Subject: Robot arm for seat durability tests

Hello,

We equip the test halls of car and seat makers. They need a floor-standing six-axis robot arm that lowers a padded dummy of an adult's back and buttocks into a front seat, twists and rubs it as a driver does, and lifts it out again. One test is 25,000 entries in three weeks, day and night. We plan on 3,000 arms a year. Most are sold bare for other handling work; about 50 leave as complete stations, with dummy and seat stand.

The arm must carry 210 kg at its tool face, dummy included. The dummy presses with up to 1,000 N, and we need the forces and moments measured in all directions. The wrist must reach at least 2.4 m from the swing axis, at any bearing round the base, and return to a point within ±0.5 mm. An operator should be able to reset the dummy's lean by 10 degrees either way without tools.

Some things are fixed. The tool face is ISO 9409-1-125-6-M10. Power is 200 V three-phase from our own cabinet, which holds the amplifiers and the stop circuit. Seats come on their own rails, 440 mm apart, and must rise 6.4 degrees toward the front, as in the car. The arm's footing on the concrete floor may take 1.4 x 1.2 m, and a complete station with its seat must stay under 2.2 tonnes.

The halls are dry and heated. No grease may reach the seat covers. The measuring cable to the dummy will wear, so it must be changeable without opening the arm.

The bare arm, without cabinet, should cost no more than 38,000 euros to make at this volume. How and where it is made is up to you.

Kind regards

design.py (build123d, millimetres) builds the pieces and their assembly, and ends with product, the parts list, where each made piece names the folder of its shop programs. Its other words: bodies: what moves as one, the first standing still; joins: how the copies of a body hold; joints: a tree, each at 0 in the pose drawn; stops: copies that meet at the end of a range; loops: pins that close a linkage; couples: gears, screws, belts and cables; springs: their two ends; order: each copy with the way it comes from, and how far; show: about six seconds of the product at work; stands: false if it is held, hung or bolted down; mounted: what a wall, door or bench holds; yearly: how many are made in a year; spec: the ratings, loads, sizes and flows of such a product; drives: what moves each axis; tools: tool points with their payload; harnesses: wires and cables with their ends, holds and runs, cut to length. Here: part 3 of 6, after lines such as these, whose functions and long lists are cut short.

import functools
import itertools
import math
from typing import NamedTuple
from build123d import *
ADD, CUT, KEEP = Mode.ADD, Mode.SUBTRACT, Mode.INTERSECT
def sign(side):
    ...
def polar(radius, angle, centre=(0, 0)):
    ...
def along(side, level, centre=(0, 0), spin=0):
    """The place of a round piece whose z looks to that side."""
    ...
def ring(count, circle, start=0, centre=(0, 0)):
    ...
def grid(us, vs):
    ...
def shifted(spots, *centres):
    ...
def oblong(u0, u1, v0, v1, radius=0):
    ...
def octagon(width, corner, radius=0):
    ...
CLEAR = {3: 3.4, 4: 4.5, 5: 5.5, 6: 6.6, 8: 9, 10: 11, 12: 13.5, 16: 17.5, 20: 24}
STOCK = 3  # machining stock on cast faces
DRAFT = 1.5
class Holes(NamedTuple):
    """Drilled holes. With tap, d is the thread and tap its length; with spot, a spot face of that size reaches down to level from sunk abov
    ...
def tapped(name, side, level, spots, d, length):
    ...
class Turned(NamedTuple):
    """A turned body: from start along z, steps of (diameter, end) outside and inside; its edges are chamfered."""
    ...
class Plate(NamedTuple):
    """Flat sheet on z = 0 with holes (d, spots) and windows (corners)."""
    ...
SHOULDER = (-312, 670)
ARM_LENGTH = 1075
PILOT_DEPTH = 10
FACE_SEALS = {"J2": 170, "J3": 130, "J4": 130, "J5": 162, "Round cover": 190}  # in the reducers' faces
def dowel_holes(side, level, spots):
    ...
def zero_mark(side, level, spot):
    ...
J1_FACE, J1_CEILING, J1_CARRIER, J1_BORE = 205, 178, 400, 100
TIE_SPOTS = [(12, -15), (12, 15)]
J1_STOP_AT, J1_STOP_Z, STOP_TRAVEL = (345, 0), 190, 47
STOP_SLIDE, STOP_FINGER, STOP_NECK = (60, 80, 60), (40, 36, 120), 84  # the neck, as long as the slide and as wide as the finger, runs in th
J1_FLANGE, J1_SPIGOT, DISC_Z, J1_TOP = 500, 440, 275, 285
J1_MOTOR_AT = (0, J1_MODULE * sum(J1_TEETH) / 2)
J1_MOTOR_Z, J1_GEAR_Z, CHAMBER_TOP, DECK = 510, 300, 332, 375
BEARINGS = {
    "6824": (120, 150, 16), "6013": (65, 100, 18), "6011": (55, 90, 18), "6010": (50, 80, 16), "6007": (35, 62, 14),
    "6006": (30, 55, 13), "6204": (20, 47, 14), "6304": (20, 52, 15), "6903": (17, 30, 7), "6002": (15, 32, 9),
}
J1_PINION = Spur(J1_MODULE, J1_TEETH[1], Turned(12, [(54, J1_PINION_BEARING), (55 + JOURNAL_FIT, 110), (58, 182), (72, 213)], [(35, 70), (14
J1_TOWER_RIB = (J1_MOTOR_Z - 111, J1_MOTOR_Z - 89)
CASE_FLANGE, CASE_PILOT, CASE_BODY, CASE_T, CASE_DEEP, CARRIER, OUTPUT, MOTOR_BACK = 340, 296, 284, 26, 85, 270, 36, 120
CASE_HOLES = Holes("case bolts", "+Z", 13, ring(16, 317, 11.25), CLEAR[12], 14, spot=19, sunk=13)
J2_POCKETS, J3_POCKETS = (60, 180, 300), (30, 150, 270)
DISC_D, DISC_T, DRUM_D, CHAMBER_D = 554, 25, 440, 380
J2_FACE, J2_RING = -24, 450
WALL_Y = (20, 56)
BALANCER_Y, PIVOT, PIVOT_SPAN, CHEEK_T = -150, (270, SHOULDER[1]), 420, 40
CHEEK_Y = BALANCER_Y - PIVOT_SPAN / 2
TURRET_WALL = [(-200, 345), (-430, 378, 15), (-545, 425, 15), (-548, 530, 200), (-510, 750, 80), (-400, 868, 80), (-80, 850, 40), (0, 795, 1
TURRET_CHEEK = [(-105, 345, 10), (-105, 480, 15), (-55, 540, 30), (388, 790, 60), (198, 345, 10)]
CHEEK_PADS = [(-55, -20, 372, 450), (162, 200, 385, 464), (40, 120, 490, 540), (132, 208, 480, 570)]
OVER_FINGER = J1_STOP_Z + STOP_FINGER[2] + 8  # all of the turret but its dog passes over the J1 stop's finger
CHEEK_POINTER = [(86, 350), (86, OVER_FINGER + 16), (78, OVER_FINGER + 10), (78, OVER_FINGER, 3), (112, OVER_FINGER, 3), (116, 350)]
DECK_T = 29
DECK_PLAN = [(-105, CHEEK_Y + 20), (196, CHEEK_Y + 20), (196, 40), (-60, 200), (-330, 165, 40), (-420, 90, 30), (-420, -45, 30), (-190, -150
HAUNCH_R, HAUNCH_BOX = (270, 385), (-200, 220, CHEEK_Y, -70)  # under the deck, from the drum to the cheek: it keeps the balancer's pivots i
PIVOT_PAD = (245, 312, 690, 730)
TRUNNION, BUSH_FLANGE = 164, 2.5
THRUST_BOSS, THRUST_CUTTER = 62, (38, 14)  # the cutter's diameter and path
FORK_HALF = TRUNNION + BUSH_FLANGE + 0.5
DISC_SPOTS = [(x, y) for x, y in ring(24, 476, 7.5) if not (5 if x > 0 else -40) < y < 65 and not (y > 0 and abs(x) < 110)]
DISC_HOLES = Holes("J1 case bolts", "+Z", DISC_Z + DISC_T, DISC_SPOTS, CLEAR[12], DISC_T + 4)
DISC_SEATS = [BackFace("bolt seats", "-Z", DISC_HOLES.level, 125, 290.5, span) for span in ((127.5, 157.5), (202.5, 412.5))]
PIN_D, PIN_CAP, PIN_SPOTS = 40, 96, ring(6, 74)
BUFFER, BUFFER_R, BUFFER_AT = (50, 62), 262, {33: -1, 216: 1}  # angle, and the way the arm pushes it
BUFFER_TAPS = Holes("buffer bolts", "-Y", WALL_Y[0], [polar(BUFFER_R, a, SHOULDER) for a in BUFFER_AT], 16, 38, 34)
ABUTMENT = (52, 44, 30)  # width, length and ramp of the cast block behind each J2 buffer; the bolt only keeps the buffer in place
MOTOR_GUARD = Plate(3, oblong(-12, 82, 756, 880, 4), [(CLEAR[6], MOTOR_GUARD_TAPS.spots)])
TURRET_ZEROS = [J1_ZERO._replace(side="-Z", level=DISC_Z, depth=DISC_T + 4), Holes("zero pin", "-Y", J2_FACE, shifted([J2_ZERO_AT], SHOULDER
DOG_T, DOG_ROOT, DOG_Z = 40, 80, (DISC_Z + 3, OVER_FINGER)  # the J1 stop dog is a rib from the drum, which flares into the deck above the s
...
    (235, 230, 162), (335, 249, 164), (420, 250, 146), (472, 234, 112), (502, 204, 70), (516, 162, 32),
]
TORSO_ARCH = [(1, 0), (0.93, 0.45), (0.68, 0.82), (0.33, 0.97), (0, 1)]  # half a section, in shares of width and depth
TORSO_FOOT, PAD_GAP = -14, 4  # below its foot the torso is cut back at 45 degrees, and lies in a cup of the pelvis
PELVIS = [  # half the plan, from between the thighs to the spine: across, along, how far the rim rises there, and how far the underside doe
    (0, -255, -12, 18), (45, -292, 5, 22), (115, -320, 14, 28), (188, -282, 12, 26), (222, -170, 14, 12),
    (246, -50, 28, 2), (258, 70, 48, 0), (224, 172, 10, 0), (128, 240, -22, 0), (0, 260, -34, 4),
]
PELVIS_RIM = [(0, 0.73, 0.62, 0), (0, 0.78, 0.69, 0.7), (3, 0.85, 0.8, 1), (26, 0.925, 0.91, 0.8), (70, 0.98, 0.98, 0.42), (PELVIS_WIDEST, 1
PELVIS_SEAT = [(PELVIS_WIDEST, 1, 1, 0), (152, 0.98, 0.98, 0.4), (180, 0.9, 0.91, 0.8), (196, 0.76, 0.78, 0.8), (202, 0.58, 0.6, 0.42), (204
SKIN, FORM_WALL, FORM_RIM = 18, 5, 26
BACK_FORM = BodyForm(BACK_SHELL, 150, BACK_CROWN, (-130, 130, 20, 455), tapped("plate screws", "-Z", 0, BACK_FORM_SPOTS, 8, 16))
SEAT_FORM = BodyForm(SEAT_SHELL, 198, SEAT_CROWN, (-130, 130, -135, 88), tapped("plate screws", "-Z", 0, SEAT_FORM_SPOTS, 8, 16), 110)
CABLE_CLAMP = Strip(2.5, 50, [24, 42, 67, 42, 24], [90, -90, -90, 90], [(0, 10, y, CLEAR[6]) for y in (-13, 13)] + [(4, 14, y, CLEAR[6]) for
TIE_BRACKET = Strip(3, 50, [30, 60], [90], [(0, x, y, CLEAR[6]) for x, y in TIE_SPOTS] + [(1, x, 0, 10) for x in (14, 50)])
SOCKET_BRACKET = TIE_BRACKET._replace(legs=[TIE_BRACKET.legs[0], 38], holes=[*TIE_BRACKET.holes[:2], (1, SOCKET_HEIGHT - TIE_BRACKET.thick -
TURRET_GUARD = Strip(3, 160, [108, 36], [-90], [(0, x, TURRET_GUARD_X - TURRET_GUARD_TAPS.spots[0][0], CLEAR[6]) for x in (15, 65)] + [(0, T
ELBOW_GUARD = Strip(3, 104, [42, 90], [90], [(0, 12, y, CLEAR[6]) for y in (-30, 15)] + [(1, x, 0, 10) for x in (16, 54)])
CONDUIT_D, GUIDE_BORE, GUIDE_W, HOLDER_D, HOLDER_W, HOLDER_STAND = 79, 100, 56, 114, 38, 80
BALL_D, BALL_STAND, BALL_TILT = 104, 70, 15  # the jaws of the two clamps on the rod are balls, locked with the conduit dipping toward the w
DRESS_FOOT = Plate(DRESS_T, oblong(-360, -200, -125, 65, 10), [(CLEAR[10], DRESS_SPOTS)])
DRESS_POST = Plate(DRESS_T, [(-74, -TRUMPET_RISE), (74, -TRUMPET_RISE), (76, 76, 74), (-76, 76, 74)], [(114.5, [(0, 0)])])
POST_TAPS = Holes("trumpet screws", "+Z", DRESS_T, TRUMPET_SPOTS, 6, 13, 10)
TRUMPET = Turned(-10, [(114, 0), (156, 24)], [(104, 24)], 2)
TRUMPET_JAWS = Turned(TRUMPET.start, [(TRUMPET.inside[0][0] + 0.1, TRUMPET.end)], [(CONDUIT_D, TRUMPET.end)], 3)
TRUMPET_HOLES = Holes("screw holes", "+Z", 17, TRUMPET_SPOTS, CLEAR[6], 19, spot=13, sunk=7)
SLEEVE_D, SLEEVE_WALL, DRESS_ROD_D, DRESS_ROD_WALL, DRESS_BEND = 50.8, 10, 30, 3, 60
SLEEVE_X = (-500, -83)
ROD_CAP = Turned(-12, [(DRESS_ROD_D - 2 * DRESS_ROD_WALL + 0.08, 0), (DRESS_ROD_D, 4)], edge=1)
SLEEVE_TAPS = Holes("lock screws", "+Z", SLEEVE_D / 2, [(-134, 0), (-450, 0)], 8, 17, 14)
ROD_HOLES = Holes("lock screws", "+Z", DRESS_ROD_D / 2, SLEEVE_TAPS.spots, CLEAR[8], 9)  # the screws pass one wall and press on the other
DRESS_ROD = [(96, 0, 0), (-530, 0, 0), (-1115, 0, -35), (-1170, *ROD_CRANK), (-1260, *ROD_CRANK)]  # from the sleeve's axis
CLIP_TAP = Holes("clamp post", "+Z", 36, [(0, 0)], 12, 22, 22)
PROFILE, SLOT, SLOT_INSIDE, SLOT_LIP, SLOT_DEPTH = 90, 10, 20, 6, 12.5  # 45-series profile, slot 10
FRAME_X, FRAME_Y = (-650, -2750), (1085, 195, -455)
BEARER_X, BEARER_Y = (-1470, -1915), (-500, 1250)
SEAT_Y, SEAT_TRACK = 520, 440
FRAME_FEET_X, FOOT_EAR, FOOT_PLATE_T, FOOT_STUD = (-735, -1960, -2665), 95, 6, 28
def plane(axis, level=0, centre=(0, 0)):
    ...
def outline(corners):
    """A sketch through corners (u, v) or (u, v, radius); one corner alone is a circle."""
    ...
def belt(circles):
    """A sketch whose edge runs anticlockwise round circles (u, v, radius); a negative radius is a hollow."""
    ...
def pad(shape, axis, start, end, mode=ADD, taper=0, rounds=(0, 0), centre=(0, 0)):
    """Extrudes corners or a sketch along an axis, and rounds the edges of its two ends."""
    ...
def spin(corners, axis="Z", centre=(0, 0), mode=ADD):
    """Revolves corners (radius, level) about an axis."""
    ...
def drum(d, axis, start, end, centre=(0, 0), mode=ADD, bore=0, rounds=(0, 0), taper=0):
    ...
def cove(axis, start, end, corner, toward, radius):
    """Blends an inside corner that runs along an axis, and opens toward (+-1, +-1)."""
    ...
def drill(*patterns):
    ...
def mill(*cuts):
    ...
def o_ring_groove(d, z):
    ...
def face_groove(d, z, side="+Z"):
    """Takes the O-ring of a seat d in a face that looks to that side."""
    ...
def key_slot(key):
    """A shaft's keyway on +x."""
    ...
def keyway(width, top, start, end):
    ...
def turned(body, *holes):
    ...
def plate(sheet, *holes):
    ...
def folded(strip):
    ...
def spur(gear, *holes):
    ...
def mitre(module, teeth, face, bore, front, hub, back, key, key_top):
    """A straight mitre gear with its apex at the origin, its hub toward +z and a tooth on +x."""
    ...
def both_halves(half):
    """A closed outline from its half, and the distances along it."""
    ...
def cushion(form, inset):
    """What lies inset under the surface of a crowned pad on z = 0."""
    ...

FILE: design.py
def make_j1_pinion():
    return spur(J1_PINION)


def make_oil_seal(bore, outside, width):
    """Its lip looks toward the grease at -z."""
    with BuildPart() as seal:
        spin([(outside / 2, 0), (outside / 2, width), (bore / 2 + 1, width), (bore / 2, 3), (bore / 2 + 3, 2), (bore / 2 + 4, width - 3), (outside / 2 - 3, width - 3), (outside / 2 - 3, 0)])
    return seal.part


# ---------------------------------------------------------------- turret
def reducer_housing(face, ring_d, centre=(0, 0)):
    """The ring, drum and motor boss round a J2 or J3 reducer, along y."""
    back = face + MOTOR_BACK
    spin([(0, face - STOCK), (ring_d / 2, face - STOCK, 5), (ring_d / 2, face + 28, 6), (174, face + 29, 10), (166, back - 6, 20), (130, back - 5), (128, back + STOCK), (0, back + STOCK)], "Y", centre)


def reducer_room(face, centre=(0, 0)):
    spin([(0, face - 10), (145, face - 10), (145, face + CASE_DEEP + 7, 5), (62, face + CASE_DEEP + 7), (62, face + MOTOR_BACK + 10), (0, face + MOTOR_BACK + 10)], "Y", centre, CUT)


def abutment():
    """It stands on z = 0, toward +x from its buffer."""
    (wide, long, ramp), start, high = ABUTMENT, BUFFER[0] / 2 + 1, WALL_Y[0] - J2_FACE
    with BuildPart(mode=Mode.PRIVATE) as block:
        pad([(start, -1), (start, high, 4), (start + long, high, 8), (start + long + ramp, -1)], "Y", -wide / 2, wide / 2)
    return block.part


def shoulder_foot():
    (x0, x1, y0, y1), low, top = SHOULDER_FOOT, DECK - 9, max(c[1] for c in BUTTRESS_TOP)
    inside, outside = CHAMBER_D / 2 - 8, DRUM_D / 2 - 4
    with BuildSketch(mode=Mode.PRIVATE) as plan:
        Circle(outside)
        Circle(inside, mode=CUT)
        add(outline(oblong(x0, x1, y0, y1)))
        fillet(plan.vertices().filter_by_position(Axis.X, x0 + 1, x1 - 1), FOOT_FILLET)
    with BuildPart(mode=Mode.PRIVATE) as foot:
        pad(plan.sketch, "Z", low, top)
        spin([(inside - 20, low), (inside - 20, DECK), (inside + 0.5, DECK, FOOT_FILLET), (inside + 0.5, DECK + 20), (inside + 9, DECK + 20), (inside + 9, low)])
        pad([(BUTTRESS_TOP[0][0], low), *BUTTRESS_TOP, (BUTTRESS_TOP[-1][0], low)], "X", x0, -40, KEEP)
        pad([(y0 - 20, low), (y0 - 20, DECK), (y0, DECK, FOOT_FILLET), (y0, top), (y1, top), (y1, DECK, FOOT_FILLET), (y1 + 20, DECK), (y1 + 20, low)], "X", x0, x1)
    return foot.part


def foot_cores():
    with BuildPart(mode=Mode.PRIVATE) as cores:
        for x0, x1, top in FOOT_ROOMS:
            pad(oblong(x0, x1, *FOOT_ROOM_Y, 12), "Z", DECK - 6, top, rounds=(10, 10))
        drum(340, "Y", 0, SHOULDER_FOOT[3], SHOULDER, CUT)
        for spot in FOOT_CORE_SPOTS:
            drum(40, "Y", WALL_Y[0], SHOULDER_FOOT[3] + 1, spot)
        drum(34, "X", FOOT_ROOMS[1][1] - 15, SHOULDER_FOOT[1] + 1, ARCH_CORE_SPOT)
    return cores.part


def deck_haunch():
    inside, (thickest, end), top = DRUM_D / 2 - 15, HAUNCH_R, DECK - DECK_T
    with BuildPart(mode=Mode.PRIVATE) as haunch:
        spin([(inside, top + 4), (inside, OVER_FINGER), (thickest, OVER_FINGER), (end, top), (end, top + 4)])
        for limit in (DECK_PLAN, oblong(*HAUNCH_BOX)):
            pad(limit, "Z", DISC_Z, DECK, KEEP)
    return haunch.part


@functools.cache
def turret_casting():
    disc_top, under_deck = DISC_Z + DISC_T + 1, DECK - DECK_T
    with BuildPart() as casting:
        spin([(0, DISC_Z - STOCK), (DISC_D / 2, DISC_Z - STOCK), (DISC_D / 2, disc_top, 6), (DRUM_D / 2, disc_top, 6), (DRUM_D / 2 - 4, DECK, 10), (0, DECK)])
        # deck: out to the balancer cheek, and forward under the shoulder
        pad(DECK_PLAN, "Z", under_deck, DECK)
        add(deck_haunch())
        pad(TURRET_WALL, "Y", *WALL_Y)
        pad(TURRET_CHEEK, "Y", CHEEK_Y, CHEEK_Y + CHEEK_T, rounds=(6, 6))
        for box in CHEEK_PADS:
            pad(oblong(*box, 5), "Y", CHEEK_Y - 3, CHEEK_Y + 8)
        drum(104, "Y", CHEEK_Y - STOCK, CHEEK_Y + 8, PIVOT)
        pad(CHEEK_POINTER, "Y", CHEEK_Y + 3, CHEEK_Y + 13)
        cove("X", -96, 188, (CHEEK_Y + CHEEK_T, DECK), (1, 1), 14)
        for y, side in zip(WALL_Y, (-1, 1)):
            cove("X", 70, 190, (y, DECK), (side, 1), 10)
        drum(114, "Y", WALL_Y[1] - 1, CHEEK_Y + PIVOT_SPAN + STOCK, PIVOT)
        pad(oblong(*PIVOT_PAD, 4), "Y", CHEEK_Y + 4, CHEEK_Y + CHEEK_T - 4)
        for side in (1, -1):
            drum(THRUST_BOSS, "Y", BALANCER_Y + side * (FORK_HALF + 6), BALANCER_Y + side * (FORK_HALF - STOCK), PIVOT)
        for (angle, push), spot in zip(BUFFER_AT.items(), BUFFER_TAPS.spots):
            add(along("-Y", WALL_Y[0], spot, angle + 90 * push) * abutment())
        reducer_housing(J2_FACE, J2_RING, SHOULDER)
        add(shoulder_foot())
        half = [(DOG_T / 2, DOG_Z[0], 3), (DOG_T / 2, DOG_Z[1], 20), (DOG_ROOT / 2, under_deck, 14), (DOG_ROOT / 2 + 10, under_deck), (DOG_ROOT / 2 + 10, DECK)]
        pad(half + [(-c[0], *c[1:]) for c in half[::-1]], "X", -CHAMBER_D / 2, -J1_STOP_AT[0] - STOP_FINGER[0] / 2)
        pad(oblong(-318, -200, -28, 28, 7), "Z", DOG_Z[0], DECK)
        # gusset below and ahead of the balancer's pivot, and the J1 motor's tower
        pad([(WALL_Y[1] - 1, DECK - 1), (140, DECK - 1), (80, 520), (WALL_Y[1] - 1, 590)], "X", 139, 161)
        drum(156, "Z", disc_top - 5, J1_MOTOR_Z - 20, J1_MOTOR_AT)
        pad(oblong(-90, 90, -90, 90, 20), "Z", J1_MOTOR_Z - 32, J1_MOTOR_Z + STOCK, rounds=(6, 0), centre=J1_MOTOR_AT)
        # gear chamber, reducer room and the cable arch over J1
        spin([(0, DISC_Z - 10), (J1_SPIGOT / 2 - STOCK, DISC_Z - 10), (J1_SPIGOT / 2 - STOCK, J1_TOP - 2), (CHAMBER_D / 2, J1_TOP - 2), (CHAMBER_D / 2, CHAMBER_TOP + 14, 8), (94, CHAMBER_TOP + 14, 6), (90, CHAMBER_TOP - STOCK), (J1_BORE / 2, CHAMBER_TOP - STOCK), (J1_BORE / 2, DECK + 1), (0, DECK + 1)], mode=CUT)
        drum(124, "Z", J1_GEAR_Z - 7, J1_MOTOR_Z + 10, J1_MOTOR_AT, CUT, rounds=(5, 0))
        drum(130, "Z", *J1_TOWER_RIB, J1_MOTOR_AT, bore=BEARINGS["6011"][1] - 2 * STOCK)
        reducer_room(J2_FACE, SHOULDER)
        add(foot_cores(), mode=CUT)
        for spot in DISC_SPOTS:
            drum(26, "Z", OVER_FINGER - 1, DECK + FOOT_FILLET, spot, CUT)  # ways for the key
        pad([(-115, DECK), (70, DECK), (70, 520, 60), (-115, 520, 60)], "Y", WALL_Y[0] - 1, WALL_Y[1] + 1, CUT)
    return casting.part


def make_turret():
    with BuildPart() as turret:
        add(turret_casting())
        mill(*TURRET_CUTS, *DISC_SEATS)
        drill(*TURRET_TOOLING, DISC_HOLES, *TURRET_HOLES, *TURRET_JIG_HOLES, *TURRET_ZEROS)
    return turret.part


def make_turret_guard():
    return folded(TURRET_GUARD)


def make_motor_guard():
    return plate(MOTOR_GUARD)


def make_tie_bracket():
    return folded(TIE_BRACKET)


def make_socket_bracket():
    return folded(SOCKET_BRACKET)


def make_stop_buffer():
    return turned(Turned(0, [BUFFER], [(CLEAR[16], 44), (26, BUFFER[1])], 2))


# ---------------------------------------------------------------- J2 and J3 reducers, motors
J2_CARRIER_TAPS = [tapped("arm bolts", "+Z", OUTPUT, J2_BOLTS.spots, 12, 30)]
J3_CARRIER_TAPS = [tapped("arm bolts", "+Z", OUTPUT, shifted(holes.spots, (0, -ARM_LENGTH)), d, 30) for holes, d in ((J3_BOLTS, 10), (J3_INNER_BOLTS, 16))]
INPUT_GEAR = Turned(12, [(54, 78), (38, 140)], [(35, 70), (13, 126), (20, 140)])  # from the motor's face


def make_arm_reducer_case():
    with BuildPart() as case:
        spin(Turned(-CASE_DEEP, [(CASE_BODY, -14), (CASE_PILOT - 0.05, 0), (CASE_FLANGE, CASE_T)], [(CARRIER + 0.2, CASE_T)]).corners)
        o_ring_groove(CASE_PILOT, -7)
        drill(CASE_HOLES)
    return case.part


def arm_reducer_carrier(axis, taps):
    with BuildPart() as carrier:
        spin(Turned(2 - CASE_DEEP, [(CARRIER - 0.05, OUTPUT)], [(55, 80 - MOTOR_BACK), (38.2, OUTPUT)]).corners)
        face_groove(FACE_SEALS[axis], OUTPUT)
        drill(*taps, dowel_holes("+Z", OUTPUT, [CARRIER_DOWELS[axis]]))
    return carrier.part


def make_j2_reducer_carrier():
    return arm_reducer_carrier("J2", J2_CARRIER_TAPS)


def make_j3_reducer_carrier():
    return arm_reducer_carrier("J3", J3_CARRIER_TAPS)


def make_arm_reducer_input():
    with BuildPart() as gear:
        spin(INPUT_GEAR.corners)
        keyway(*J1_PINION.keyway)
    return gear.part


def motor_holes(motor):
    return Holes("motor screws", "+Z", motor.flange, ring(4, motor.circle, 45), CLEAR[motor.screw], motor.flange + 1)


def motor_tap(motor):
    return tapped("draw bolt", "+Z", motor.reach, [(0, 0)], motor.draw_bolt, 2.5 * motor.draw_bolt)


def socket(mouth, d, length):
    side, level, centre = mouth
    drum(d, side, level - sign(side) * length, level, centre)
    drum(d - 3, side, level - sign(side) * 12, level, centre, CUT, bore=d - 7)


def make_motor(motor):
    """The housing with stator and brake."""
    half = motor.square / 2
    with BuildPart() as housing:
        pad(octagon(motor.square, 10), "Z", 0, motor.flange)
        pad(octagon(motor.square - 2, motor.corner), "Z", motor.flange, 0.7 * motor.length)
        pad(octagon(motor.square, motor.corner, 6), "Z", 0.7 * motor.length, motor.length, rounds=(0, 4))
        spin(Turned(-PILOT_DEPTH, [(motor.pilot - 0.04, 1)]).corners)
        o_ring_groove(motor.pilot, -PILOT_DEPTH / 2)
        if motor.power[0] == "+Z":
            pad(oblong(half - 5, half + 34, -17, 17, 5), "Z", motor.length - 58, motor.length - 22)
        socket(motor.power, motor.plug[1], 20)
        drum(motor.shaft + 0.1, "Z", -PILOT_DEPTH, motor.length, mode=CUT)
        drum(half + 1, "Z", motor.flange + 10, 0.7 * motor.length, mode=CUT)
        drill(motor_holes(motor))
    return housing.part


def make_rotor(motor):
    """The rotor with its keyed shaft toward +z."""
    with BuildPart() as rotor:
        spin(Turned(2 - motor.length, [(motor.shaft, 1 - 0.7 * motor.length), (motor.square / 2, -motor.flange - 11), (motor.shaft, motor.reach)]).corners)
        pad(oblong(-motor.key[0] / 2, motor.key[0] / 2, 14, 0.9 * motor.reach, 3), "X", 8, motor.key[1])
        drill(motor_tap(motor))
    return rotor.part


def make_encoder(motor):
    with BuildPart() as cap:
        pad(octagon(112, 32, 6), "Z", motor.length, motor.length + motor.cap - 14, rounds=(0, 4))
        drum(84, "Z", motor.length, motor.length + motor.cap, rounds=(0, 5))
        socket(motor.encoder, 16, 26)
    return cap.part


# ---------------------------------------------------------------- lower arm
def pockets(middles, hub, rim, rib):
    """Three pockets between a head's hub, rim and ribs."""
    with BuildSketch(mode=Mode.PRIVATE) as sketch:
        Circle(rim)
        Circle(hub, mode=CUT)
        with PolarLocations(rim / 2, 3, middles[0] + 60):
            Rectangle(rim + 10, rib, mode=CUT)
        fillet(sketch.vertices(), 19)
    return sketch.faces()


def arm_inner_side(inset=0):
    """All that lies beyond the arm's inner side, seen along x."""
    return [(c[0] - inset, *c[1:]) for c in ARM_INNER_SIDE] + [(50, ARM_INNER_SIDE[-1][1]), (50, ARM_INNER_SIDE[0][1])]


def inner_edges(body):
    """The edges round the inner side of the arm, or of its core."""
    inner = body.faces().filter_by(lambda f: f.normal_at().Y > 0.9)
    return [e for e in inner.edges() if sum(e in f.edges() for f in inner) == 1]


@functools.cache
def arm_outside():
    with BuildPart() as body:
        pad(belt(ARM_OUTLINE), "Y", ARM_FACE, -60, taper=DRAFT, rounds=(ARM_EDGE, 0))
        pad(arm_inner_side(), "X", -300, 400, CUT)
        fillet(inner_edges(body), ARM_INNER_EDGE)
        pad(belt([(*spot, STOP_LUG_D / 2) for spot in STOP_LUGS]), "Y", ARM_FACE + ARM_EDGE, STOP_RIB_Y, taper=DRAFT, rounds=(0, 6))
        fillet(body.edges(Select.NEW), 10)
        drum(310, "Y", -110, J2_OUT + 8 + STOCK, taper=2)
        drum(300, "Y", -200, J3_OUT + 8 + STOCK, J3_AT, taper=2)
        drum(104, "Y", ARM_FACE + ARM_EDGE, ARM_FACE - 5 - STOCK, ROD_PIN_AT, taper=3)
        for spot in ARM_BOSSES + ARM_HOLDER_TAPS.spots:
            drum(36, "Y", ARM_FACE + ARM_EDGE, ARM_FACE - 5, spot, taper=5, rounds=(0, 3))
    return body.part

def cable_channel(wall=0):
    """The trough for the harness, or the trough with its walls."""
    floor = CHANNEL_BACK if wall else CHANNEL_FLOOR
    with BuildPart(mode=Mode.PRIVATE) as channel:
        pad(offset(outline(CHANNEL), wall, mode=Mode.PRIVATE) if wall else CHANNEL, "Y", ARM_FACE - 1, -150)
        pad(floor + [(-100, floor[-1][1]), (-100, floor[0][1])], "X", -200, 100, CUT)
    return channel.part


@functools.cache
def arm_room():
    with BuildPart() as room:
        pad(ARM_ROOM, "Y", ARM_FACE + ARM_WALL, -60)
        pad(arm_inner_side(ARM_WALL + 1), "X", -300, 400, CUT)
        fillet(inner_edges(room), ARM_ROOM_EDGE)
        thin, thick = ARM_NECK_Z
        pad([(ARM_FACE, thin), (ARM_FACE + ARM_WALL, thin), (ARM_FACE + ARM_BEAD, thick), (ARM_FACE + ARM_BEAD, ARM_LENGTH), (ARM_FACE, ARM_LENGTH)], "X", -300, 400, CUT)
        for spot in ARM_BOSSES + ARM_HOLDER_TAPS.spots:
            drum(28, "Y", ARM_FACE, -50, spot, CUT)
        for spot in STOP_LUGS:
            drum(STOP_LUG_D + 4, "Y", ARM_FACE, -50, spot, CUT)  # the stop rib stands on two posts and a web through the box
        pad(belt([(*spot, 9) for spot in STOP_LUGS]), "Y", ARM_FACE, -50, CUT)
        add(cable_channel(ARM_WALL - 1), mode=CUT)
        pad(oblong(-66, 66, 150, 880, 20), "Y", ARM_FACE, ARM_FACE + ARM_BEAD, CUT, centre=(CHANNEL_X, 0))  # bead for the cover's screws
        add(cable_channel())
        for hole, end in zip(ARM_CORE_HOLES, (-190, -170, -170, -200)):
            pad([hole], "Y", ARM_FACE, end)
    return room.part


CLEVIS = [(173, -150), (330, -150), (330, 130), (186, 130), (186, 20), (173, 0)]  # its floor clears the eye's shank past J2's forward limit


def arm_casting():
    with BuildPart() as casting:
        add(arm_outside())
        for face in pockets(J2_POCKETS, 50, 168, 26):
            pad(face, "Y", ARM_FACE - 1, J2_FLOOR - 1, CUT, 2, (0, 8))
        spin([(0, ARM_FACE - 1), (150, ARM_FACE - 1), (62, J2_RIB_TOP), (32, J2_RIB_TOP), (28, J2_RIB_TOP + 14, 5), (0, J2_RIB_TOP + 14)], "Y", mode=CUT)
        for face in pockets(J3_POCKETS, 54, 146, 30):
            pad(face, "Y", ARM_FACE - 1, J3_FLOOR - 1, CUT, 6, (0, 8), J3_AT)
        drum(76, "Y", ARM_FACE - 1, ARM_FACE + 20, J3_AT, CUT, taper=8, rounds=(0, 7))
        outer_face = casting.faces().filter_by(plane("Y")).filter_by_position(Axis.Y, ARM_FACE - 0.1, ARM_FACE + 0.1).sort_by(SortBy.AREA)[-1]
        fillet([edge for rim in outer_face.inner_wires() if rim.center().Z > ARM_LENGTH - 160 for edge in rim.edges()], 5)
        seat, floor = J2_OUT + STOCK, J2_FLOOR + 16
        spin([(0, 0), (CARRIER / 2 - STOCK, 0), (CARRIER / 2 - STOCK, seat), (79, seat), (77, floor, 10), (35, floor, 8), (32, J2_RIB_TOP + 32, 12), (0, J2_RIB_TOP + 32)], "Y", mode=CUT)  # grease room
        add(arm_room(), mode=CUT)
        pad(CLEVIS, "Y", BALANCER_Y - 44, BALANCER_Y + 34, CUT)
        for side in (1, -1):
            drum(THRUST_BOSS, "Y", BALANCER_Y + side * 45, BALANCER_Y + side * (CLEVIS_HALF - STOCK), ROD_PIN_AT)
        drum(PIN_D - 2 * STOCK, "Y", ARM_FACE - 20, J2_OUT, ROD_PIN_AT, CUT)
    return casting.part


def make_lower_arm():
    with BuildPart() as arm:
        add(arm_casting())
        mill(*ARM_CUTS)
        drill(*ARM_TOOLING, *ARM_HOLES, ARM_BOSS_TAPS, *ARM_DOWELS, *ARM_ZEROS)
    return arm.part


def make_arm_cover():
    return plate(ARM_COVER)


def make_cable_clamp():
    return folded(CABLE_CLAMP)


# ---------------------------------------------------------------- balancer
def can_flange():
    """The square flange; two sides are crowned for draft from the parting at x = 0."""
    a, b = CAN_SQUARE / 2, CAN_SQUARE / 2 - 48
    half = [(b, -a, 15), (a, -b, 15), (a, b, 15), (b, a, 15), (0, a + 3)]
    return half + [(-c[0], -c[1], *c[2:]) for c in half]


@functools.cache
def can_outside():
    with BuildPart() as body:
        pad(can_flange(), "Z", 120, CAN_FRONT + STOCK)
        spin([(0, 120), (CAN_D / 2 - 4, 120), (190, 212), (190, CAN_FRONT + 9), (0, CAN_FRONT + 9)], mode=KEEP)
        spin([(0, CAN_BACK - STOCK), (78, CAN_BACK - STOCK), (82, CAN_BACK + 1), (CAN_D / 2, CAN_BACK + 10, 42), (CAN_D / 2, CAN_FRONT - 20), (0, CAN_FRONT - 20)])
        spin([(0, -TRUNNION - 4.5), (44, -TRUNNION - 1.5), (50, -120), (50, 120), (44, TRUNNION + 1.5), (0, TRUNNION + 4.5)], "Y")
        for z in (130, -130):
            drum(40, "X", -130, -172, (0, z), taper=8, rounds=(0, 4))  # feet to stand it on
        drum(32, "X", 115, CAN_EYE_TAP.level, CAN_EYE_TAP.spots[0], taper=4, rounds=(0, 2))
    return body.part


def can_casting():
    with BuildPart() as casting:
        add(can_outside())
        spin([(0, CAN_BACK - 9), (45, CAN_BACK - 9), (45, CAN_BACK + 21), (CAN_BORE / 2, CAN_BACK + 23, 20), (CAN_BORE / 2, CAN_FRONT + 9), (0, CAN_FRONT + 9)], mode=CUT)
    return casting.part


def make_balancer_housing():
    with BuildPart() as housing:
        add(can_casting())
        mill(*CAN_CUTS)
        drill(CAN_TAPS, CAN_COVER_TAPS, JACK_TAPS, CAN_EYE_TAP)
    return housing.part


def lid_casting():
    with BuildPart() as casting:
        pad(octagon(CAN_SQUARE, 48, 15), "Z", -STOCK, LID_T, taper=2, rounds=(0, 5))
        drum(CAN_BORE + 14, "Z", -STOCK, -8 - STOCK, taper=5)
        drum(106, "Z", LID_T - 1, LID_T + STOCK, taper=10)
    return casting.part


def make_balancer_plate():
    with BuildPart() as lid:
        add(lid_casting())
        mill(*LID_CUTS)
        drill(LID_HOLES, GUIDE_TAPS)
    return lid.part


def eye_casting():
    shape = [(-25, -EYE_SHANK - STOCK, 2), (25, -EYE_SHANK - STOCK, 2), (25, -36), (EYE_D / 2, -14, 20), (EYE_D / 2, EYE_D / 2, 37), (-EYE_D / 2, EYE_D / 2, 37), (-EYE_D / 2, -14, 20), (-25, -36)]
    with BuildPart() as casting:
        for side in (1, -1):
            pad(shape, "Y", 0, side * (EYE_W / 2 + STOCK), taper=DRAFT)
    return casting.part


def make_rod_eye():
    with BuildPart() as eye:
        add(eye_casting())
        mill(*EYE_CUTS)
        drill(EYE_TAP, EYE_LOCK)
    return eye.part


def make_balancer_rod():
    flats, deep = ROD_HEXAGON
    with BuildPart() as rod:
        spin(ROD.corners)
        drill(*ROD_SOCKETS)
        for end in ROD_SOCKETS:
            pad(ring(6, flats / math.cos(math.radians(30))), "Z", end.level, end.level - sign(end.side) * deep, CUT)
    return rod.part


def make_rod_guide():
    with BuildPart() as guide:
        spin(GUIDE.corners)
        for d, start, end in GUIDE_GROOVES:
            drum(d, "Z", start, end, mode=CUT)
        drill(GUIDE_HOLES, GUIDE_NIPPLE, GUIDE_FEED)
    return guide.part


def make_rod_wiper():
    r, outside, width = WIPER[0] / 2, WIPER[1] / 2, WIPER[2]
    with BuildPart() as wiper:
        spin([(r + 1, 0), (outside, 0), (outside, width), (r + 2.5, width), (r + 0.8, width + 2), (r, width + 2), (r, width + 1), (r + 1, width - 1)])
    return wiper.part


def make_spring_seat():
    return turned(SPRING_SEAT)


def coil(wire, outside, _):
    with BuildPart() as spring:
        drum(outside, "Z", 0, SPRING_FITTED, bore=outside - 2 * wire)
    return spring.part


def make_outer_spring():
    return coil(*SPRINGS["Outer spring"])


def make_middle_spring():
    return coil(*SPRINGS["Middle spring"])


def make_inner_spring():
    return coil(*SPRINGS["Inner spring"])


def make_balancer_cover():
    return plate(CAN_COVER)


def make_trunnion_pin():
    return turned(TRUNNION_PIN, PIN_HOLES)


def make_rod_pin():
    return turned(ROD_PIN, PIN_HOLES)


def make_pivot_bush():
    return turned(BUSH)


def make_rod_nut():
    with BuildPart() as nut:
        pad(ring(6, 57.7), "Z", 0, 26)
        drum(33, "Z", 0, 26, mode=CUT)
    return nut.part


# ---------------------------------------------------------------- elbow and forearm
def j3_stop():
    foot, block = ([(*polar(r, a), corner) for r, a, corner in plan] for plan in (J3_STOP_FOOT, J3_STOP))
    with BuildPart(mode=Mode.PRIVATE) as stop:
        pad(foot, "Y", J3_FACE + 2, -110)
        pad(block, "Y", J3_STOP_TOP, J3_FACE + 4, taper=-5, rounds=(4, 0))
        fillet(stop.edges(Select.NEW), 8)
    return stop.part


@functools.cache
def elbow_casting():
    front, back = GEARBOX_X
    with BuildPart() as casting:
        reducer_housing(J3_FACE, J3_RING)
        pad(GEARBOX, "X", front + 20, back + STOCK, rounds=(12, 0))
        drum(FOREARM_FLANGE + 2, "X", front - STOCK, front + 34, FOREARM_AT, rounds=(0, 6))
        pad(JUNCTION_BOX, "Y", *JUNCTION_Y, rounds=(7, 7))
        for ends in ELBOW_WEBS_Y:
            pad(ELBOW_WEB, "Y", *ends)
        pad(ELBOW_GUSSET, "Z", *ELBOW_GUSSET_Z)
        cove("Z", ELBOW_GUSSET_Z[0], 218, (back + STOCK, ELBOW_WEBS_Y[1][1]), (1, 1), 16)
        cove("Z", -132, ELBOW_GUSSET_Z[0] + 2, (JUNCTION_BOX[3][0], ELBOW_WEBS_Y[1][1]), (1, 1), 16)
        cove("X", -312, -194, (JUNCTION_Y[1], GEARBOX[0][1]), (1, -1), 10)
        pad(oblong(-328, -202, -85, 65, 10), "Z", 372, DRESS_Z)
        pad(oblong(ELBOW_GUARD_X - 45, ELBOW_GUARD_X + 32, 180, ELBOW_GUARD_Z, 5), "Y", J3_FACE + 2, -118)
        add(j3_stop())
        for spot in ELBOW_LUGS:
            drum(36, "Y", J3_FACE + 2, -115, [0.96 * c for c in spot], rounds=(3, 3))
        pad([polar(r, a) + (3,) for r, a in ((190, -41), (250, -39), (250, -33), (190, -32))], "Y", J3_FACE + 2, -120)  # zero mark dog
        # rooms
        reducer_room(J3_FACE)
        pad(GEARBOX_ROOM, "X", front + 32, back - 18, CUT, rounds=(6, 6))
        for spot in DRESS_SPOTS:
            drum(26, "Z", DRESS_Z - 5, DRESS_Z - 28, spot, rounds=(0, 4))
        drum(164, "X", front - 10, front + 40, FOREARM_AT, CUT)
        for at in WRIST_MOTOR_AT.values():
            drum(104, "X", back - 30, back + 10, at, CUT)
        pad([(-311, 86, 6), (-311, -98, 6), (-196, -137, 6), (-182, -110, 4), (-182, 70, 4), (-202, 86, 6)], "Y", JUNCTION_Y[0] + JUNCTION_WALL, JUNCTION_Y[1] - JUNCTION_WALL, CUT)
        pad(oblong(-68, 68, JUNCTION_Z - 66, JUNCTION_Z + 68, 10), "X", -330, -300, CUT)
        drum(GROMMET_HOLE, "Y", JUNCTION_Y[0] - 1, JUNCTION_Y[0] + 12, GROMMET_AT, CUT)
    return casting.part


def make_elbow_housing():
    with BuildPart() as housing:
        add(elbow_casting())
        mill(*ELBOW_MOTOR_FACES, *ELBOW_CUTS)
        drill(ELBOW_TOOLING, *ELBOW_HOLES, *ELBOW_JIG_HOLES, ELBOW_ZERO)
    return housing.part


def make_junction_plate():
    return plate(JUNCTION_PLATE)


def make_ring_plate():
    return plate(RING_PLATE)


def make_grommet():
    return turned(Turned(-3, [(GROMMET_HOLE + 4, 0), (GROMMET_HOLE, JUNCTION_WALL), (GROMMET_HOLE + 4, JUNCTION_WALL + 3)], [(16, JUNCTION_WALL + 3)], 1))


def make_signal_socket():
    return turned(SIGNAL_SOCKET)


def make_socket_nut():
    with BuildPart() as nut:
        pad(ring(6, 22), "Z", -3, 0)
        drum(16, "Z", -3, 0, mode=CUT)
    return nut.part


def make_elbow_guard():
    return folded(ELBOW_GUARD)


@functools.cache
def forearm_outside():
    r, end = TUBE_D / 2, TUBE_LENGTH
    with BuildPart() as body:
        spin([(0, -12 - STOCK), (88, -12 - STOCK), (89, -STOCK, 2), (FOREARM_FLANGE / 2, -STOCK), (FOREARM_FLANGE / 2, 23.5), (94, 26.5, 5), (84, 50, 30), (82, 82, 12), (r, 96, 12),
              (r, 424, 6), (r + 7, 432, 5), (r + 7, 446, 5), (r + 3, 452, 5), (r + 5, 478, 40), (BELL_D / 2, end - 32, 12), (BELL_D / 2, end + STOCK), (0, end + STOCK)])
        for z in (130, 370):
            drum(34, "X", 50, r + 14, (0, z), taper=5, rounds=(0, 3))  # equipment bosses
        drum(28, "X", 110, FOREARM_PORTS[0].level, FOREARM_PORTS[0].spots[0], taper=8, rounds=(0, 2))
    return body.part


def forearm_casting():
    neck, (back, front) = FOREARM_NECK / 2, FOREARM_WEB
    with BuildPart() as casting:
        add(forearm_outside())
        spin([(0, -20), (neck, -20), (neck, 24), (TUBE_BORE / 2, 40, 10), (TUBE_BORE / 2, 480, 40), (86, back, 4), (neck, back), (neck, front), (92, front, 4), (92, TUBE_LENGTH + 9), (0, TUBE_LENGTH + 9)], mode=CUT)
    return casting.part


FOREARM_BOSS_TAPS = tapped("equipment taps", "+X", TUBE_D / 2 + 14, [(0, 130), (0, 370)], 10, 12)


def make_forearm():
    with BuildPart() as forearm:
        add(forearm_casting())
        mill(*FOREARM_CUTS)
        drill(FOREARM_HOLES, J4_CASE_TAPS, FOREARM_BOSS_TAPS, *FOREARM_PORTS)
    return forearm.part


def drive_shaft(shaft):
    with BuildPart() as piece:
        drum(shaft.d, "Z", 0, SHAFT_SEAT, bore=shaft.bore)
        drum(shaft.d - shaft.play, "Z", shaft.length - SHAFT_SEAT, shaft.length, bore=shaft.bore)
        drum(shaft.d + 1, "Z", SHAFT_SEAT, shaft.length - SHAFT_SEAT, bore=shaft.bore)
        for key in shaft.keys:
            key_slot(key)
    return piece.part


def make_j4_shaft():
    return drive_shaft(SHAFTS["J4"])


def make_j5_shaft():
    return drive_shaft(SHAFTS["J5"])


def make_j6_shaft():
    return drive_shaft(SHAFTS["J6"])


def make_centre_gear(axis):
    return spur(CENTRE_GEARS[axis], *([J6_GEAR_SOCKET] if axis == "J6" else []))


def make_pinion(axis):
    return spur(PINIONS[axis])


# ---------------------------------------------------------------- wrist
def carrier_taps(unit):
    return tapped("carrier bolts", "+Z", unit.output, unit.carrier_spots, unit.thread, 2.4 * unit.thread)


def make_wrist_reducer_case(unit):
    with BuildPart() as case:
        spin(Turned(-PILOT_DEPTH, [(unit.pilot - 0.15, 0), (unit.flange, unit.thick), (unit.body, unit.high)], [(unit.carrier + 0.1, unit.high)]).corners)
        drum(unit.carrier + 1, "Z", -PILOT_DEPTH, 0, bore=unit.bore - 0.9)
        if unit is J6_REDUCER:
            drum(30.1, "Z", -7.05, -2.95, mode=CUT)  # the input's bearing
        o_ring_groove(unit.pilot, -PILOT_DEPTH / 2)
        drill(unit.case_holes, zero_mark("+X", unit.body / 2, (0, unit.high - 4)))
    return case.part


def make_j5_reducer_case():
    unit = J5_REDUCER
    with BuildPart() as case:
        spin(Turned(-unit.thick, [(unit.flange, 0), (unit.pilot - 0.02, unit.high)], [(unit.bore - 0.9, 0), (unit.carrier + 0.1, unit.high)]).corners)  # h5, as it lines up the cross shaft's bearings
        face_groove(FACE_SEALS["Round cover"], -unit.thick, "-Z")
        o_ring_groove(unit.pilot, 8)
        circle, wide, start, sweep = J5_WINDOW
        drum(circle + wide + 2, "Z", -9, 0, mode=CUT, bore=circle - wide - 2)  # room for the heads of the carrier's bolts
        with BuildSketch(mode=Mode.PRIVATE) as window:
            with BuildLine(mode=Mode.PRIVATE) as path:
                CenterArc((0, 0), circle / 2, start, sweep)
            SlotArc(path.wire(), wide)
        pad(window.sketch, "Z", -unit.thick, 0, CUT)
        drill(unit.case_holes, J5_COVER_HOLES)
    return case.part


def make_wrist_reducer_carrier(unit, seal=0, pilot=0, dowels=()):
    with BuildPart() as carrier:
        spin(Turned(CARRIER_GAP, [(unit.carrier - 0.02, unit.output)], [(unit.bore - 0.8, unit.output)]).corners)
        if seal:
            face_groove(seal, unit.output)
        if pilot:
            spin(Turned(unit.output - 1, [(pilot - 0.03, unit.output + 6)]).corners)
        if dowels:
            drill(dowel_holes("+Z", unit.output, dowels))
        drill(J5_CARRIER_HOLES if unit is J5_REDUCER else carrier_taps(unit))
    return carrier.part


def make_j4_reducer_input():
    with BuildPart() as gear:
        spin(J4_INPUT.corners)
        keyway(*SHAFTS["J4"].keyway(J4_INPUT.start, 2))
    return gear.part


def make_j5_reducer_input():
    with BuildPart() as gear:
        spin(Turned(36, [(35, LARGE_MITRE_SEAT), (J5_REDUCER.bore - 1, 112)]).corners)
        key_slot(LARGE_MITRE_KEY)
    return gear.part


def make_j6_reducer_input():
    with BuildPart() as gear:
        spin(Turned(J6_INPUT_TAP.level, [(SMALL_MITRE[3] - 0.02, SMALL_MITRE_SEAT), (J6_REDUCER.bore - 1, 53), (30, 57), (J6_REDUCER.bore - 1, 100)]).corners)
        key_slot(SMALL_MITRE_KEY)
        drill(J6_INPUT_TAP)
    return gear.part


@functools.cache
def wrist_outside():
    with BuildPart() as body:
        spin([(0, 0), (56, 0), (57, 85, 100), (63, 135, 100), (63, 195, 40), (69, 215, 40), (69, NECK_FLANGE_X - 5, 4), (NECK_FLANGE / 2, NECK_FLANGE_X - 1.5, 4), (NECK_FLANGE / 2, NECK_END + 7 + STOCK), (0, NECK_END + 7 + STOCK)], "X")
        for up in (1, -1):
            pad([(x, up * z, r) for x, z, r in ((NOTCH_X - 62, NOTCH_Z + 32, 0), (NOTCH_X - 30, NOTCH_Z, 10), (NOTCH_X + 30, NOTCH_Z, 10), (NOTCH_X + 62, NOTCH_Z + 32, 0))], "Y", -80, 80, CUT)
        spin([(0, -HUB_Y - STOCK), (HUB_D / 2, -HUB_Y - STOCK), (HUB_D / 2, 42), (J5_DISC / 2, 45.5, 4), (J5_DISC / 2, HUB_Y + 4 + STOCK), (0, HUB_Y + 4 + STOCK)], "Y")
        with BuildPart(mode=Mode.PRIVATE) as pads:  # crowned for draft from the parting at z = 0
            face, (x0, x1, low, high) = NECK_PAD_TAPS[0].level + STOCK, NECK_PAD
            half, waist = [(face - 1, low - 1), (face, 0), (face - 1, high + 1)], ((x0 + x1) / 2, 0, (x1 - x0) / 2)
            pad(half + [(-y, -z) for y, z in half], "X", x0 - 4, x1 + 2)
            pad(belt([(x0 + 6, low + 5, 5), (x1 - 6, low + 5, 5), waist, (x1 - 6, high - 5, 5), (x0 + 6, high - 5, 5), waist]), "Y", -face - 4, face + 4, KEEP)
        add(pads.part)
    return body.part


def wrist_casting():
    with BuildPart() as casting:
        add(wrist_outside())
        drum(73, "X", 10, NECK_END + 20, mode=CUT)
        pad(oblong(-48, 48, -35, 35, 30), "X", 104, 210, CUT, rounds=(8, 8))
        drum(76, "Y", -33, HUB_Y + 20, mode=CUT, rounds=(4, 0))
    return casting.part


def make_wrist_body():
    with BuildPart() as body:
        add(wrist_casting())
        mill(*WRIST_CUTS)
        drill(J4_CARRIER_HOLES, J5_CARRIER_TAPS, CARTRIDGE_TAPS, J5_DOWELS, *NECK_PAD_TAPS, *WRIST_PORTS, *WRIST_MARKS)
    return body.part


STOP_PAD = Plate(4, oblong(-24, 24, -34, 34, 6))


def make_stop_pad():
    return plate(STOP_PAD)


def make_bearing_cartridge():
    return turned(CARTRIDGE, CARTRIDGE_HOLES)


def pinion_shaft(axis, *holes):
    """It carries a mitre gear in front, and takes the drive shaft in a keyed socket."""
    blank, key, socket_keyway = PINION_SHAFTS[axis]
    with BuildPart() as piece:
        spin(blank.corners)
        drill(*holes)
        key_slot(key)
        keyway(*socket_keyway)
    return piece.part


def make_j5_pinion_shaft():
    return pinion_shaft("J5")


def make_j6_pinion_shaft():
    return pinion_shaft("J6", J6_SOCKET)


def make_large_mitre_gear():
    return mitre(*LARGE_MITRE)


def make_small_mitre_gear():
    return mitre(*SMALL_MITRE)


@functools.cache
def tilt_casting():
    with BuildPart() as casting:
        drum(J5_RING, "Y", J5_RING_Y[0], J5_RING_Y[1] + STOCK, rounds=(10, 0))
        pad(SIDE_CASE, "Y", CASE_Y[0] - STOCK, CASE_Y[1], rounds=(0, 6))
        drum(220, "Z", J6_FACE - STOCK, J6_FACE + 30, rounds=(0, 8))
        pad([(-70, J6_FACE + 4, 6), (70, J6_FACE + 4, 6), (92, -90), (-92, -90)], "Y", J5_RING_Y[0] + 2, J5_RING_Y[1] - 6)
        pad(belt([(*LAY_AT, 29), (-52, J6_FACE + 22, 6), (52, J6_FACE + 22, 6)]), "Y", CASE_Y[1] - 8, 34, rounds=(0, 5))  # over the lay shaft
        pad(TILT_RIB, "Y", 28, J5_RING_Y[0] + 12)
        drum(22, "X", *[port.level for port in TILT_PORTS], TILT_PORTS[0].spots[0], rounds=(2, 2))
        # rooms
        spin([(0, J5_RING_Y[0] - 1), (95, J5_RING_Y[0] - 1), (95, J5_FACE + STOCK), (122, J5_FACE + STOCK), (122, 130), (0, 130)], "Y", mode=CUT)
        drum(LAY_CORE, "Y", CASE_Y[0] - 10, 10, LAY_AT, CUT)
        drum(42, "Z", J6_FACE - 10, LAY_AT[1] - 4, mode=CUT)
    return casting.part

def make_tilting_housing():
    with BuildPart() as housing:
        add(tilt_casting())
        mill(TILT_SIDE_FACE, *TILT_CUTS, *LAY_BORES)
        drill(*TILT_HOLES, *TILT_PORTS, TILT_MARK)
    return housing.part


def make_cross_shaft():
    with BuildPart() as shaft:
        spin(CROSS_SHAFT.corners)
        drum(21, "Z", *CLIP_GROOVE[1:], mode=CUT, bore=CLIP_GROOVE[0])
        for key in CROSS_KEYS:
            key_slot(key)
    return shaft.part


def make_cross_gear():
    return spur(SIDE_GEARS[0])


def make_lay_gear():
    return spur(SIDE_GEARS[1])


def make_bearing_retainer():
    return plate(RETAINER)


def make_side_gasket():
    return plate(SIDE_GASKET)


def make_side_cover():
    return plate(SIDE_COVER, SIDE_PLUGS)


def make_round_cover():
    return turned(ROUND_COVER, ROUND_COVER_HOLES, ROUND_COVER_PLUG)


def make_tool_flange():
    return turned(TOOL_FLANGE, FLANGE_HOLES, FLANGE_TAPS, FLANGE_DOWEL, FLANGE_MARK)


# ---------------------------------------------------------------- tool and dummy
ADAPTER_DOWEL = FLANGE_DOWEL._replace(level=ADAPTER.end, depth=ADAPTER.end + 2)
CELL_SOCKET = ("-X", -CELL_D / 2 - 16, (0, 34))


def make_tool_adapter():
    return turned(ADAPTER, ADAPTER_HOLES, ADAPTER_TAPS, ADAPTER_DOWEL)


def make_load_cell():
    with BuildPart() as cell:
        spin(Turned(0, [(216, CELL_HOLES.level), (CELL_D, CELL_H - 6), (140, CELL_H)], edge=1).corners)
        socket(CELL_SOCKET, 16, 20)
        drill(CELL_HOLES, CELL_TAPS)
    return cell.part


YOKE_TIE_AT = (24, 0)
YOKE_TIE_TAPS = tapped("tie bracket screws", "-X", -YOKE[0] / 2, [(YOKE_TIE_AT[0] - 24, z) for _, z in TIE_SPOTS], 6, 12)


def make_yoke():
    with BuildPart() as yoke:
        Box(*YOKE)
        drill(YOKE_HOLES, *YOKE_TAPS, YOKE_TIE_TAPS)
    return yoke.part


def make_index_cheek():
    with BuildPart() as cheek:
        add(plate(INDEX_CHEEK, INDEX_BOLTS, INDEX_HOLES))
        mill(INDEX_BORE)
    return cheek.part


def make_side_bar():
    with BuildPart() as bar:
        add(plate(SIDE_BAR, HANDLE_TAP, BAR_ARM_TAPS, BAR_DOWEL))
        mill(BAR_BORE)
    return bar.part


def make_swivel_disc():
    return turned(SWIVEL)


def make_hip_block():
    with BuildPart() as block:
        Box(HIP_DEEP, BAR_SPAN, HIP)
        drill(HIP_BACK_HOLES, HIP_SEAT_HOLES, *HIP_TAPS, PROBE_TAP)
    return block.part


def make_temperature_probe():
    return turned(PROBE)


def make_back_plate():
    return plate(BACK_PLATE, BACK_PLATE_TAPS)


def make_seat_plate():
    return plate(SEAT_PLATE, SEAT_PLATE_TAPS)


def form_outside(form):
    with BuildPart() as body:
        add(cushion(form, SKIN))
        pad(oblong(*form.rim, 30), "Z", SKIN + 1, -STOCK, taper=3)
    return body.part


def form_core(form):
    """The hollow, and the print that holds its core."""
    with BuildPart() as core:
        add(cushion(form, SKIN + FORM_WALL))
        pad(form.opening, "Z", SKIN + FORM_WALL + 1, -50, taper=3)
    return core.part


def body_form(form):
    with BuildPart() as piece:
        add(form_outside(form))
        add(form_core(form), mode=CUT)
        mill(*form.faces)
        drill(form.taps)
    return piece.part


def torso_side(more=0):
    """What lies behind the back plate and above the torso's foot, seen from the side."""
    return [(TORSO_FOOT, -more), (TORSO_FOOT - 250, 250 - more), (TORSO[-1][0] + 50, 250), (TORSO[-1][0] + 50, -more)]


def torso(more=0):
    arch = TORSO_ARCH + [(-u, z) for u, z in TORSO_ARCH[-2::-1]]
    with BuildPart(mode=Mode.PRIVATE) as body:
        for height, width, depth in TORSO:
            with BuildSketch(plane("Y", height - more, (0, -1 - more))):
                with BuildLine():
                    crown = Spline([(u * (width + more / 2), z * (depth + more)) for u, z in arch])
                    Line(crown @ 1, crown @ 0)
                make_face()
        loft()
        pad(torso_side(more), "X", -300, 300, KEEP)
    return body.part


def pelvis():
    """Buttocks and thighs, with a rim that rises round the hip block and the torso."""
    edge, knots = both_halves(PELVIS)
    with BuildPart(mode=Mode.PRIVATE) as body:
        for k, sections in enumerate((PELVIS_RIM, PELVIS_SEAT)):
            curves = [[(u * wide, v * long, depth - share * rises[k]) for u, v, *rises in edge] for depth, wide, long, share in sections]
            add(Solid.make_loft([Wire(Edge.make_spline(curve, periodic=True, parameters=knots)) for curve in curves]))
        add(SEAT_PAD_AT.inverse() * BACK_PAD_AT * torso(PAD_GAP), mode=CUT)
    return body.part


def foam_skin(shape, form):
    with BuildPart() as skin:
        add(shape)
        add(form_outside(form), mode=CUT)
    return skin.part


def make_back_form():
    return body_form(BACK_FORM)


def make_buttock_form():
    return body_form(SEAT_FORM)


def make_back_pad():
    return foam_skin(torso(), BACK_FORM)


def make_buttock_pad():
    return foam_skin(pelvis(), SEAT_FORM)


def make_handle():
    return turned(HANDLE, HANDLE_HOLE)


# ---------------------------------------------------------------- dress pack
def clamp_ring(stand, width=HOLDER_W, edge=6):
    drum(HOLDER_D, "X", -width / 2, width / 2, rounds=(edge, edge))
    pad(oblong(-HOLDER_D / 2 - 12, HOLDER_D / 2 + 12, -14, 14, 6), "X", -13, 13)  # hinge and latch
    spin([(0, -stand - 18), (6, -stand - 18), (6, -stand), (16, -stand), (18, -45), (0, -45)])


def make_conduit_holder():
    with BuildPart() as holder:
        clamp_ring(HOLDER_STAND)
        drum(CONDUIT_D, "X", -HOLDER_W, HOLDER_W, mode=CUT)
    return holder.part


def make_conduit_guide():
    r, end, flare = GUIDE_BORE / 2, GUIDE_W / 2, 3
    with BuildPart() as guide:
        clamp_ring(HOLDER_STAND, GUIDE_W, flare)
        spin([(0, -end), (r + flare, -end), (r, -end / 2), (r, end / 2), (r + flare, end), (0, end)], "X", mode=CUT)  # flared, so that the corrugations slide through
    return guide.part


def make_ball_clamp():
    with BuildPart() as ball:
        Sphere(BALL_D / 2)
        Cylinder(BALL_D, HOLDER_W + 6, mode=KEEP)
    with BuildPart() as clamp:
        clamp_ring(BALL_STAND)
        with Locations(Rot(0, 90 - BALL_TILT, 0)):
            add(ball.part)
            Cylinder(CONDUIT_D / 2, BALL_D, mode=CUT)
    return clamp.part


def make_conduit_arm():
    return plate(CONDUIT_ARM, CONDUIT_ARM_TAP)


def make_rod_clip():
    with BuildPart() as clip:
        pad(oblong(-27, 27, -40, CLIP_TAP.level, 10), "X", -17, 17)
        drum(DRESS_ROD_D, "X", -HOLDER_W, HOLDER_W, mode=CUT)
        drill(CLIP_TAP)
    return clip.part


def make_dress_foot():
    return plate(DRESS_FOOT)


def make_dress_post():
    return plate(DRESS_POST, POST_TAPS)


def make_trumpet():
    return turned(TRUMPET, TRUMPET_HOLES)


def make_trumpet_jaws():
    return turned(TRUMPET_JAWS)


def make_rod_sleeve():
    with BuildPart() as sleeve:
        drum(SLEEVE_D, "X", *SLEEVE_X, bore=SLEEVE_D - 2 * SLEEVE_WALL)
        drill(SLEEVE_TAPS)
    return sleeve.part


def make_rod_cap():
    return turned(ROD_CAP)


def make_dress_rod():
    with BuildPart() as rod:
        with BuildLine():
            FilletPolyline(*DRESS_ROD, radius=DRESS_BEND)
        with BuildSketch(Plane.YZ.offset(DRESS_ROD[0][0])):
            Circle(DRESS_ROD_D / 2)
            Circle(DRESS_ROD_D / 2 - DRESS_ROD_WALL, mode=CUT)
        sweep()
        drill(ROD_HOLES)
    return rod.part


# ---------------------------------------------------------------- seat frame and seat
def profile_section():
    """The outline of the slotted profile, and its four hollows."""
    half, edge = PROFILE / 2, []
    for middle in (-PROFILE / 4, PROFILE / 4):
        slot = [(SLOT / 2, 0), (SLOT / 2, SLOT_LIP), (SLOT_INSIDE / 2, SLOT_LIP), (SLOT_INSIDE / 2 - 3, SLOT_DEPTH)]
        edge += [(half - deep, middle - wide) for wide, deep in slot] + [(half - deep, middle + wide) for wide, deep in slot[::-1]]
    edge += [(half, half - 2), (half - 2, half)]
    quarters = [lambda u, v: (u, v), lambda u, v: (-v, u), lambda u, v: (-u, -v), lambda u, v: (v, -u)]
    hollow = [(9, 9), (29.5, 9), (29.5, 29.5), (9, 29.5)]
    return [turn(*p) for turn in quarters for p in edge], [[turn(*p) for p in hollow] for turn in quarters]


def profile(length, *holes):
    edge, hollows = profile_section()
    return plate(Plate(length, edge, windows=hollows), *holes)


RAIL_START = FRAME_Y[-1] - PROFILE / 2
RAIL_LENGTH, TIE_LENGTH, BEARER_LENGTH = FRAME_Y[0] - FRAME_Y[-1] + PROFILE, FRAME_X[0] - FRAME_X[1] - PROFILE, BEARER_Y[1] - BEARER_Y[0]
TIE_START = FRAME_X[1] + PROFILE / 2
# The profiles are screwed through their webs, without slot nuts
RAIL_HOLES = [Holes("cross member screws", "+X", PROFILE / 2, [(0, y - RAIL_START) for y in FRAME_Y], CLEAR[12], PROFILE + 2)]
MEMBER_HOLES = [tapped("end screw", "-Z", 0, [(0, 0)], 12, 34), tapped("end screw", "+Z", TIE_LENGTH, [(0, 0)], 12, 34), tapped("bearer screws", "+Y", PROFILE / 2, [(0, x - TIE_START) for x in BEARER_X], 12, 34)]
MEMBER_HOLES += [tapped("feet", "-Y", -PROFILE / 2, [(0, x - TIE_START) for x in FRAME_FEET_X], 12, FOOT_STUD + 2)]
SEAT_FEET = grid(BEARER_X, (SEAT_Y - SEAT_TRACK / 2, SEAT_Y + SEAT_TRACK / 2))
BEARER_HOLES = [Holes("bearer screws", "-Y", -PROFILE / 2, [(0, y - BEARER_Y[0]) for y in FRAME_Y], CLEAR[12], PROFILE + 2), tapped("seat screws", "-Y", -PROFILE / 2, [(0, y - BEARER_Y[0]) for _, y in SEAT_FEET[:2]], 10, 24)]


def make_frame_rail():
    return profile(RAIL_LENGTH, *RAIL_HOLES)


def make_frame_member():
    return profile(TIE_LENGTH, *MEMBER_HOLES)


def make_seat_bearer():
    return profile(BEARER_LENGTH, *BEARER_HOLES)
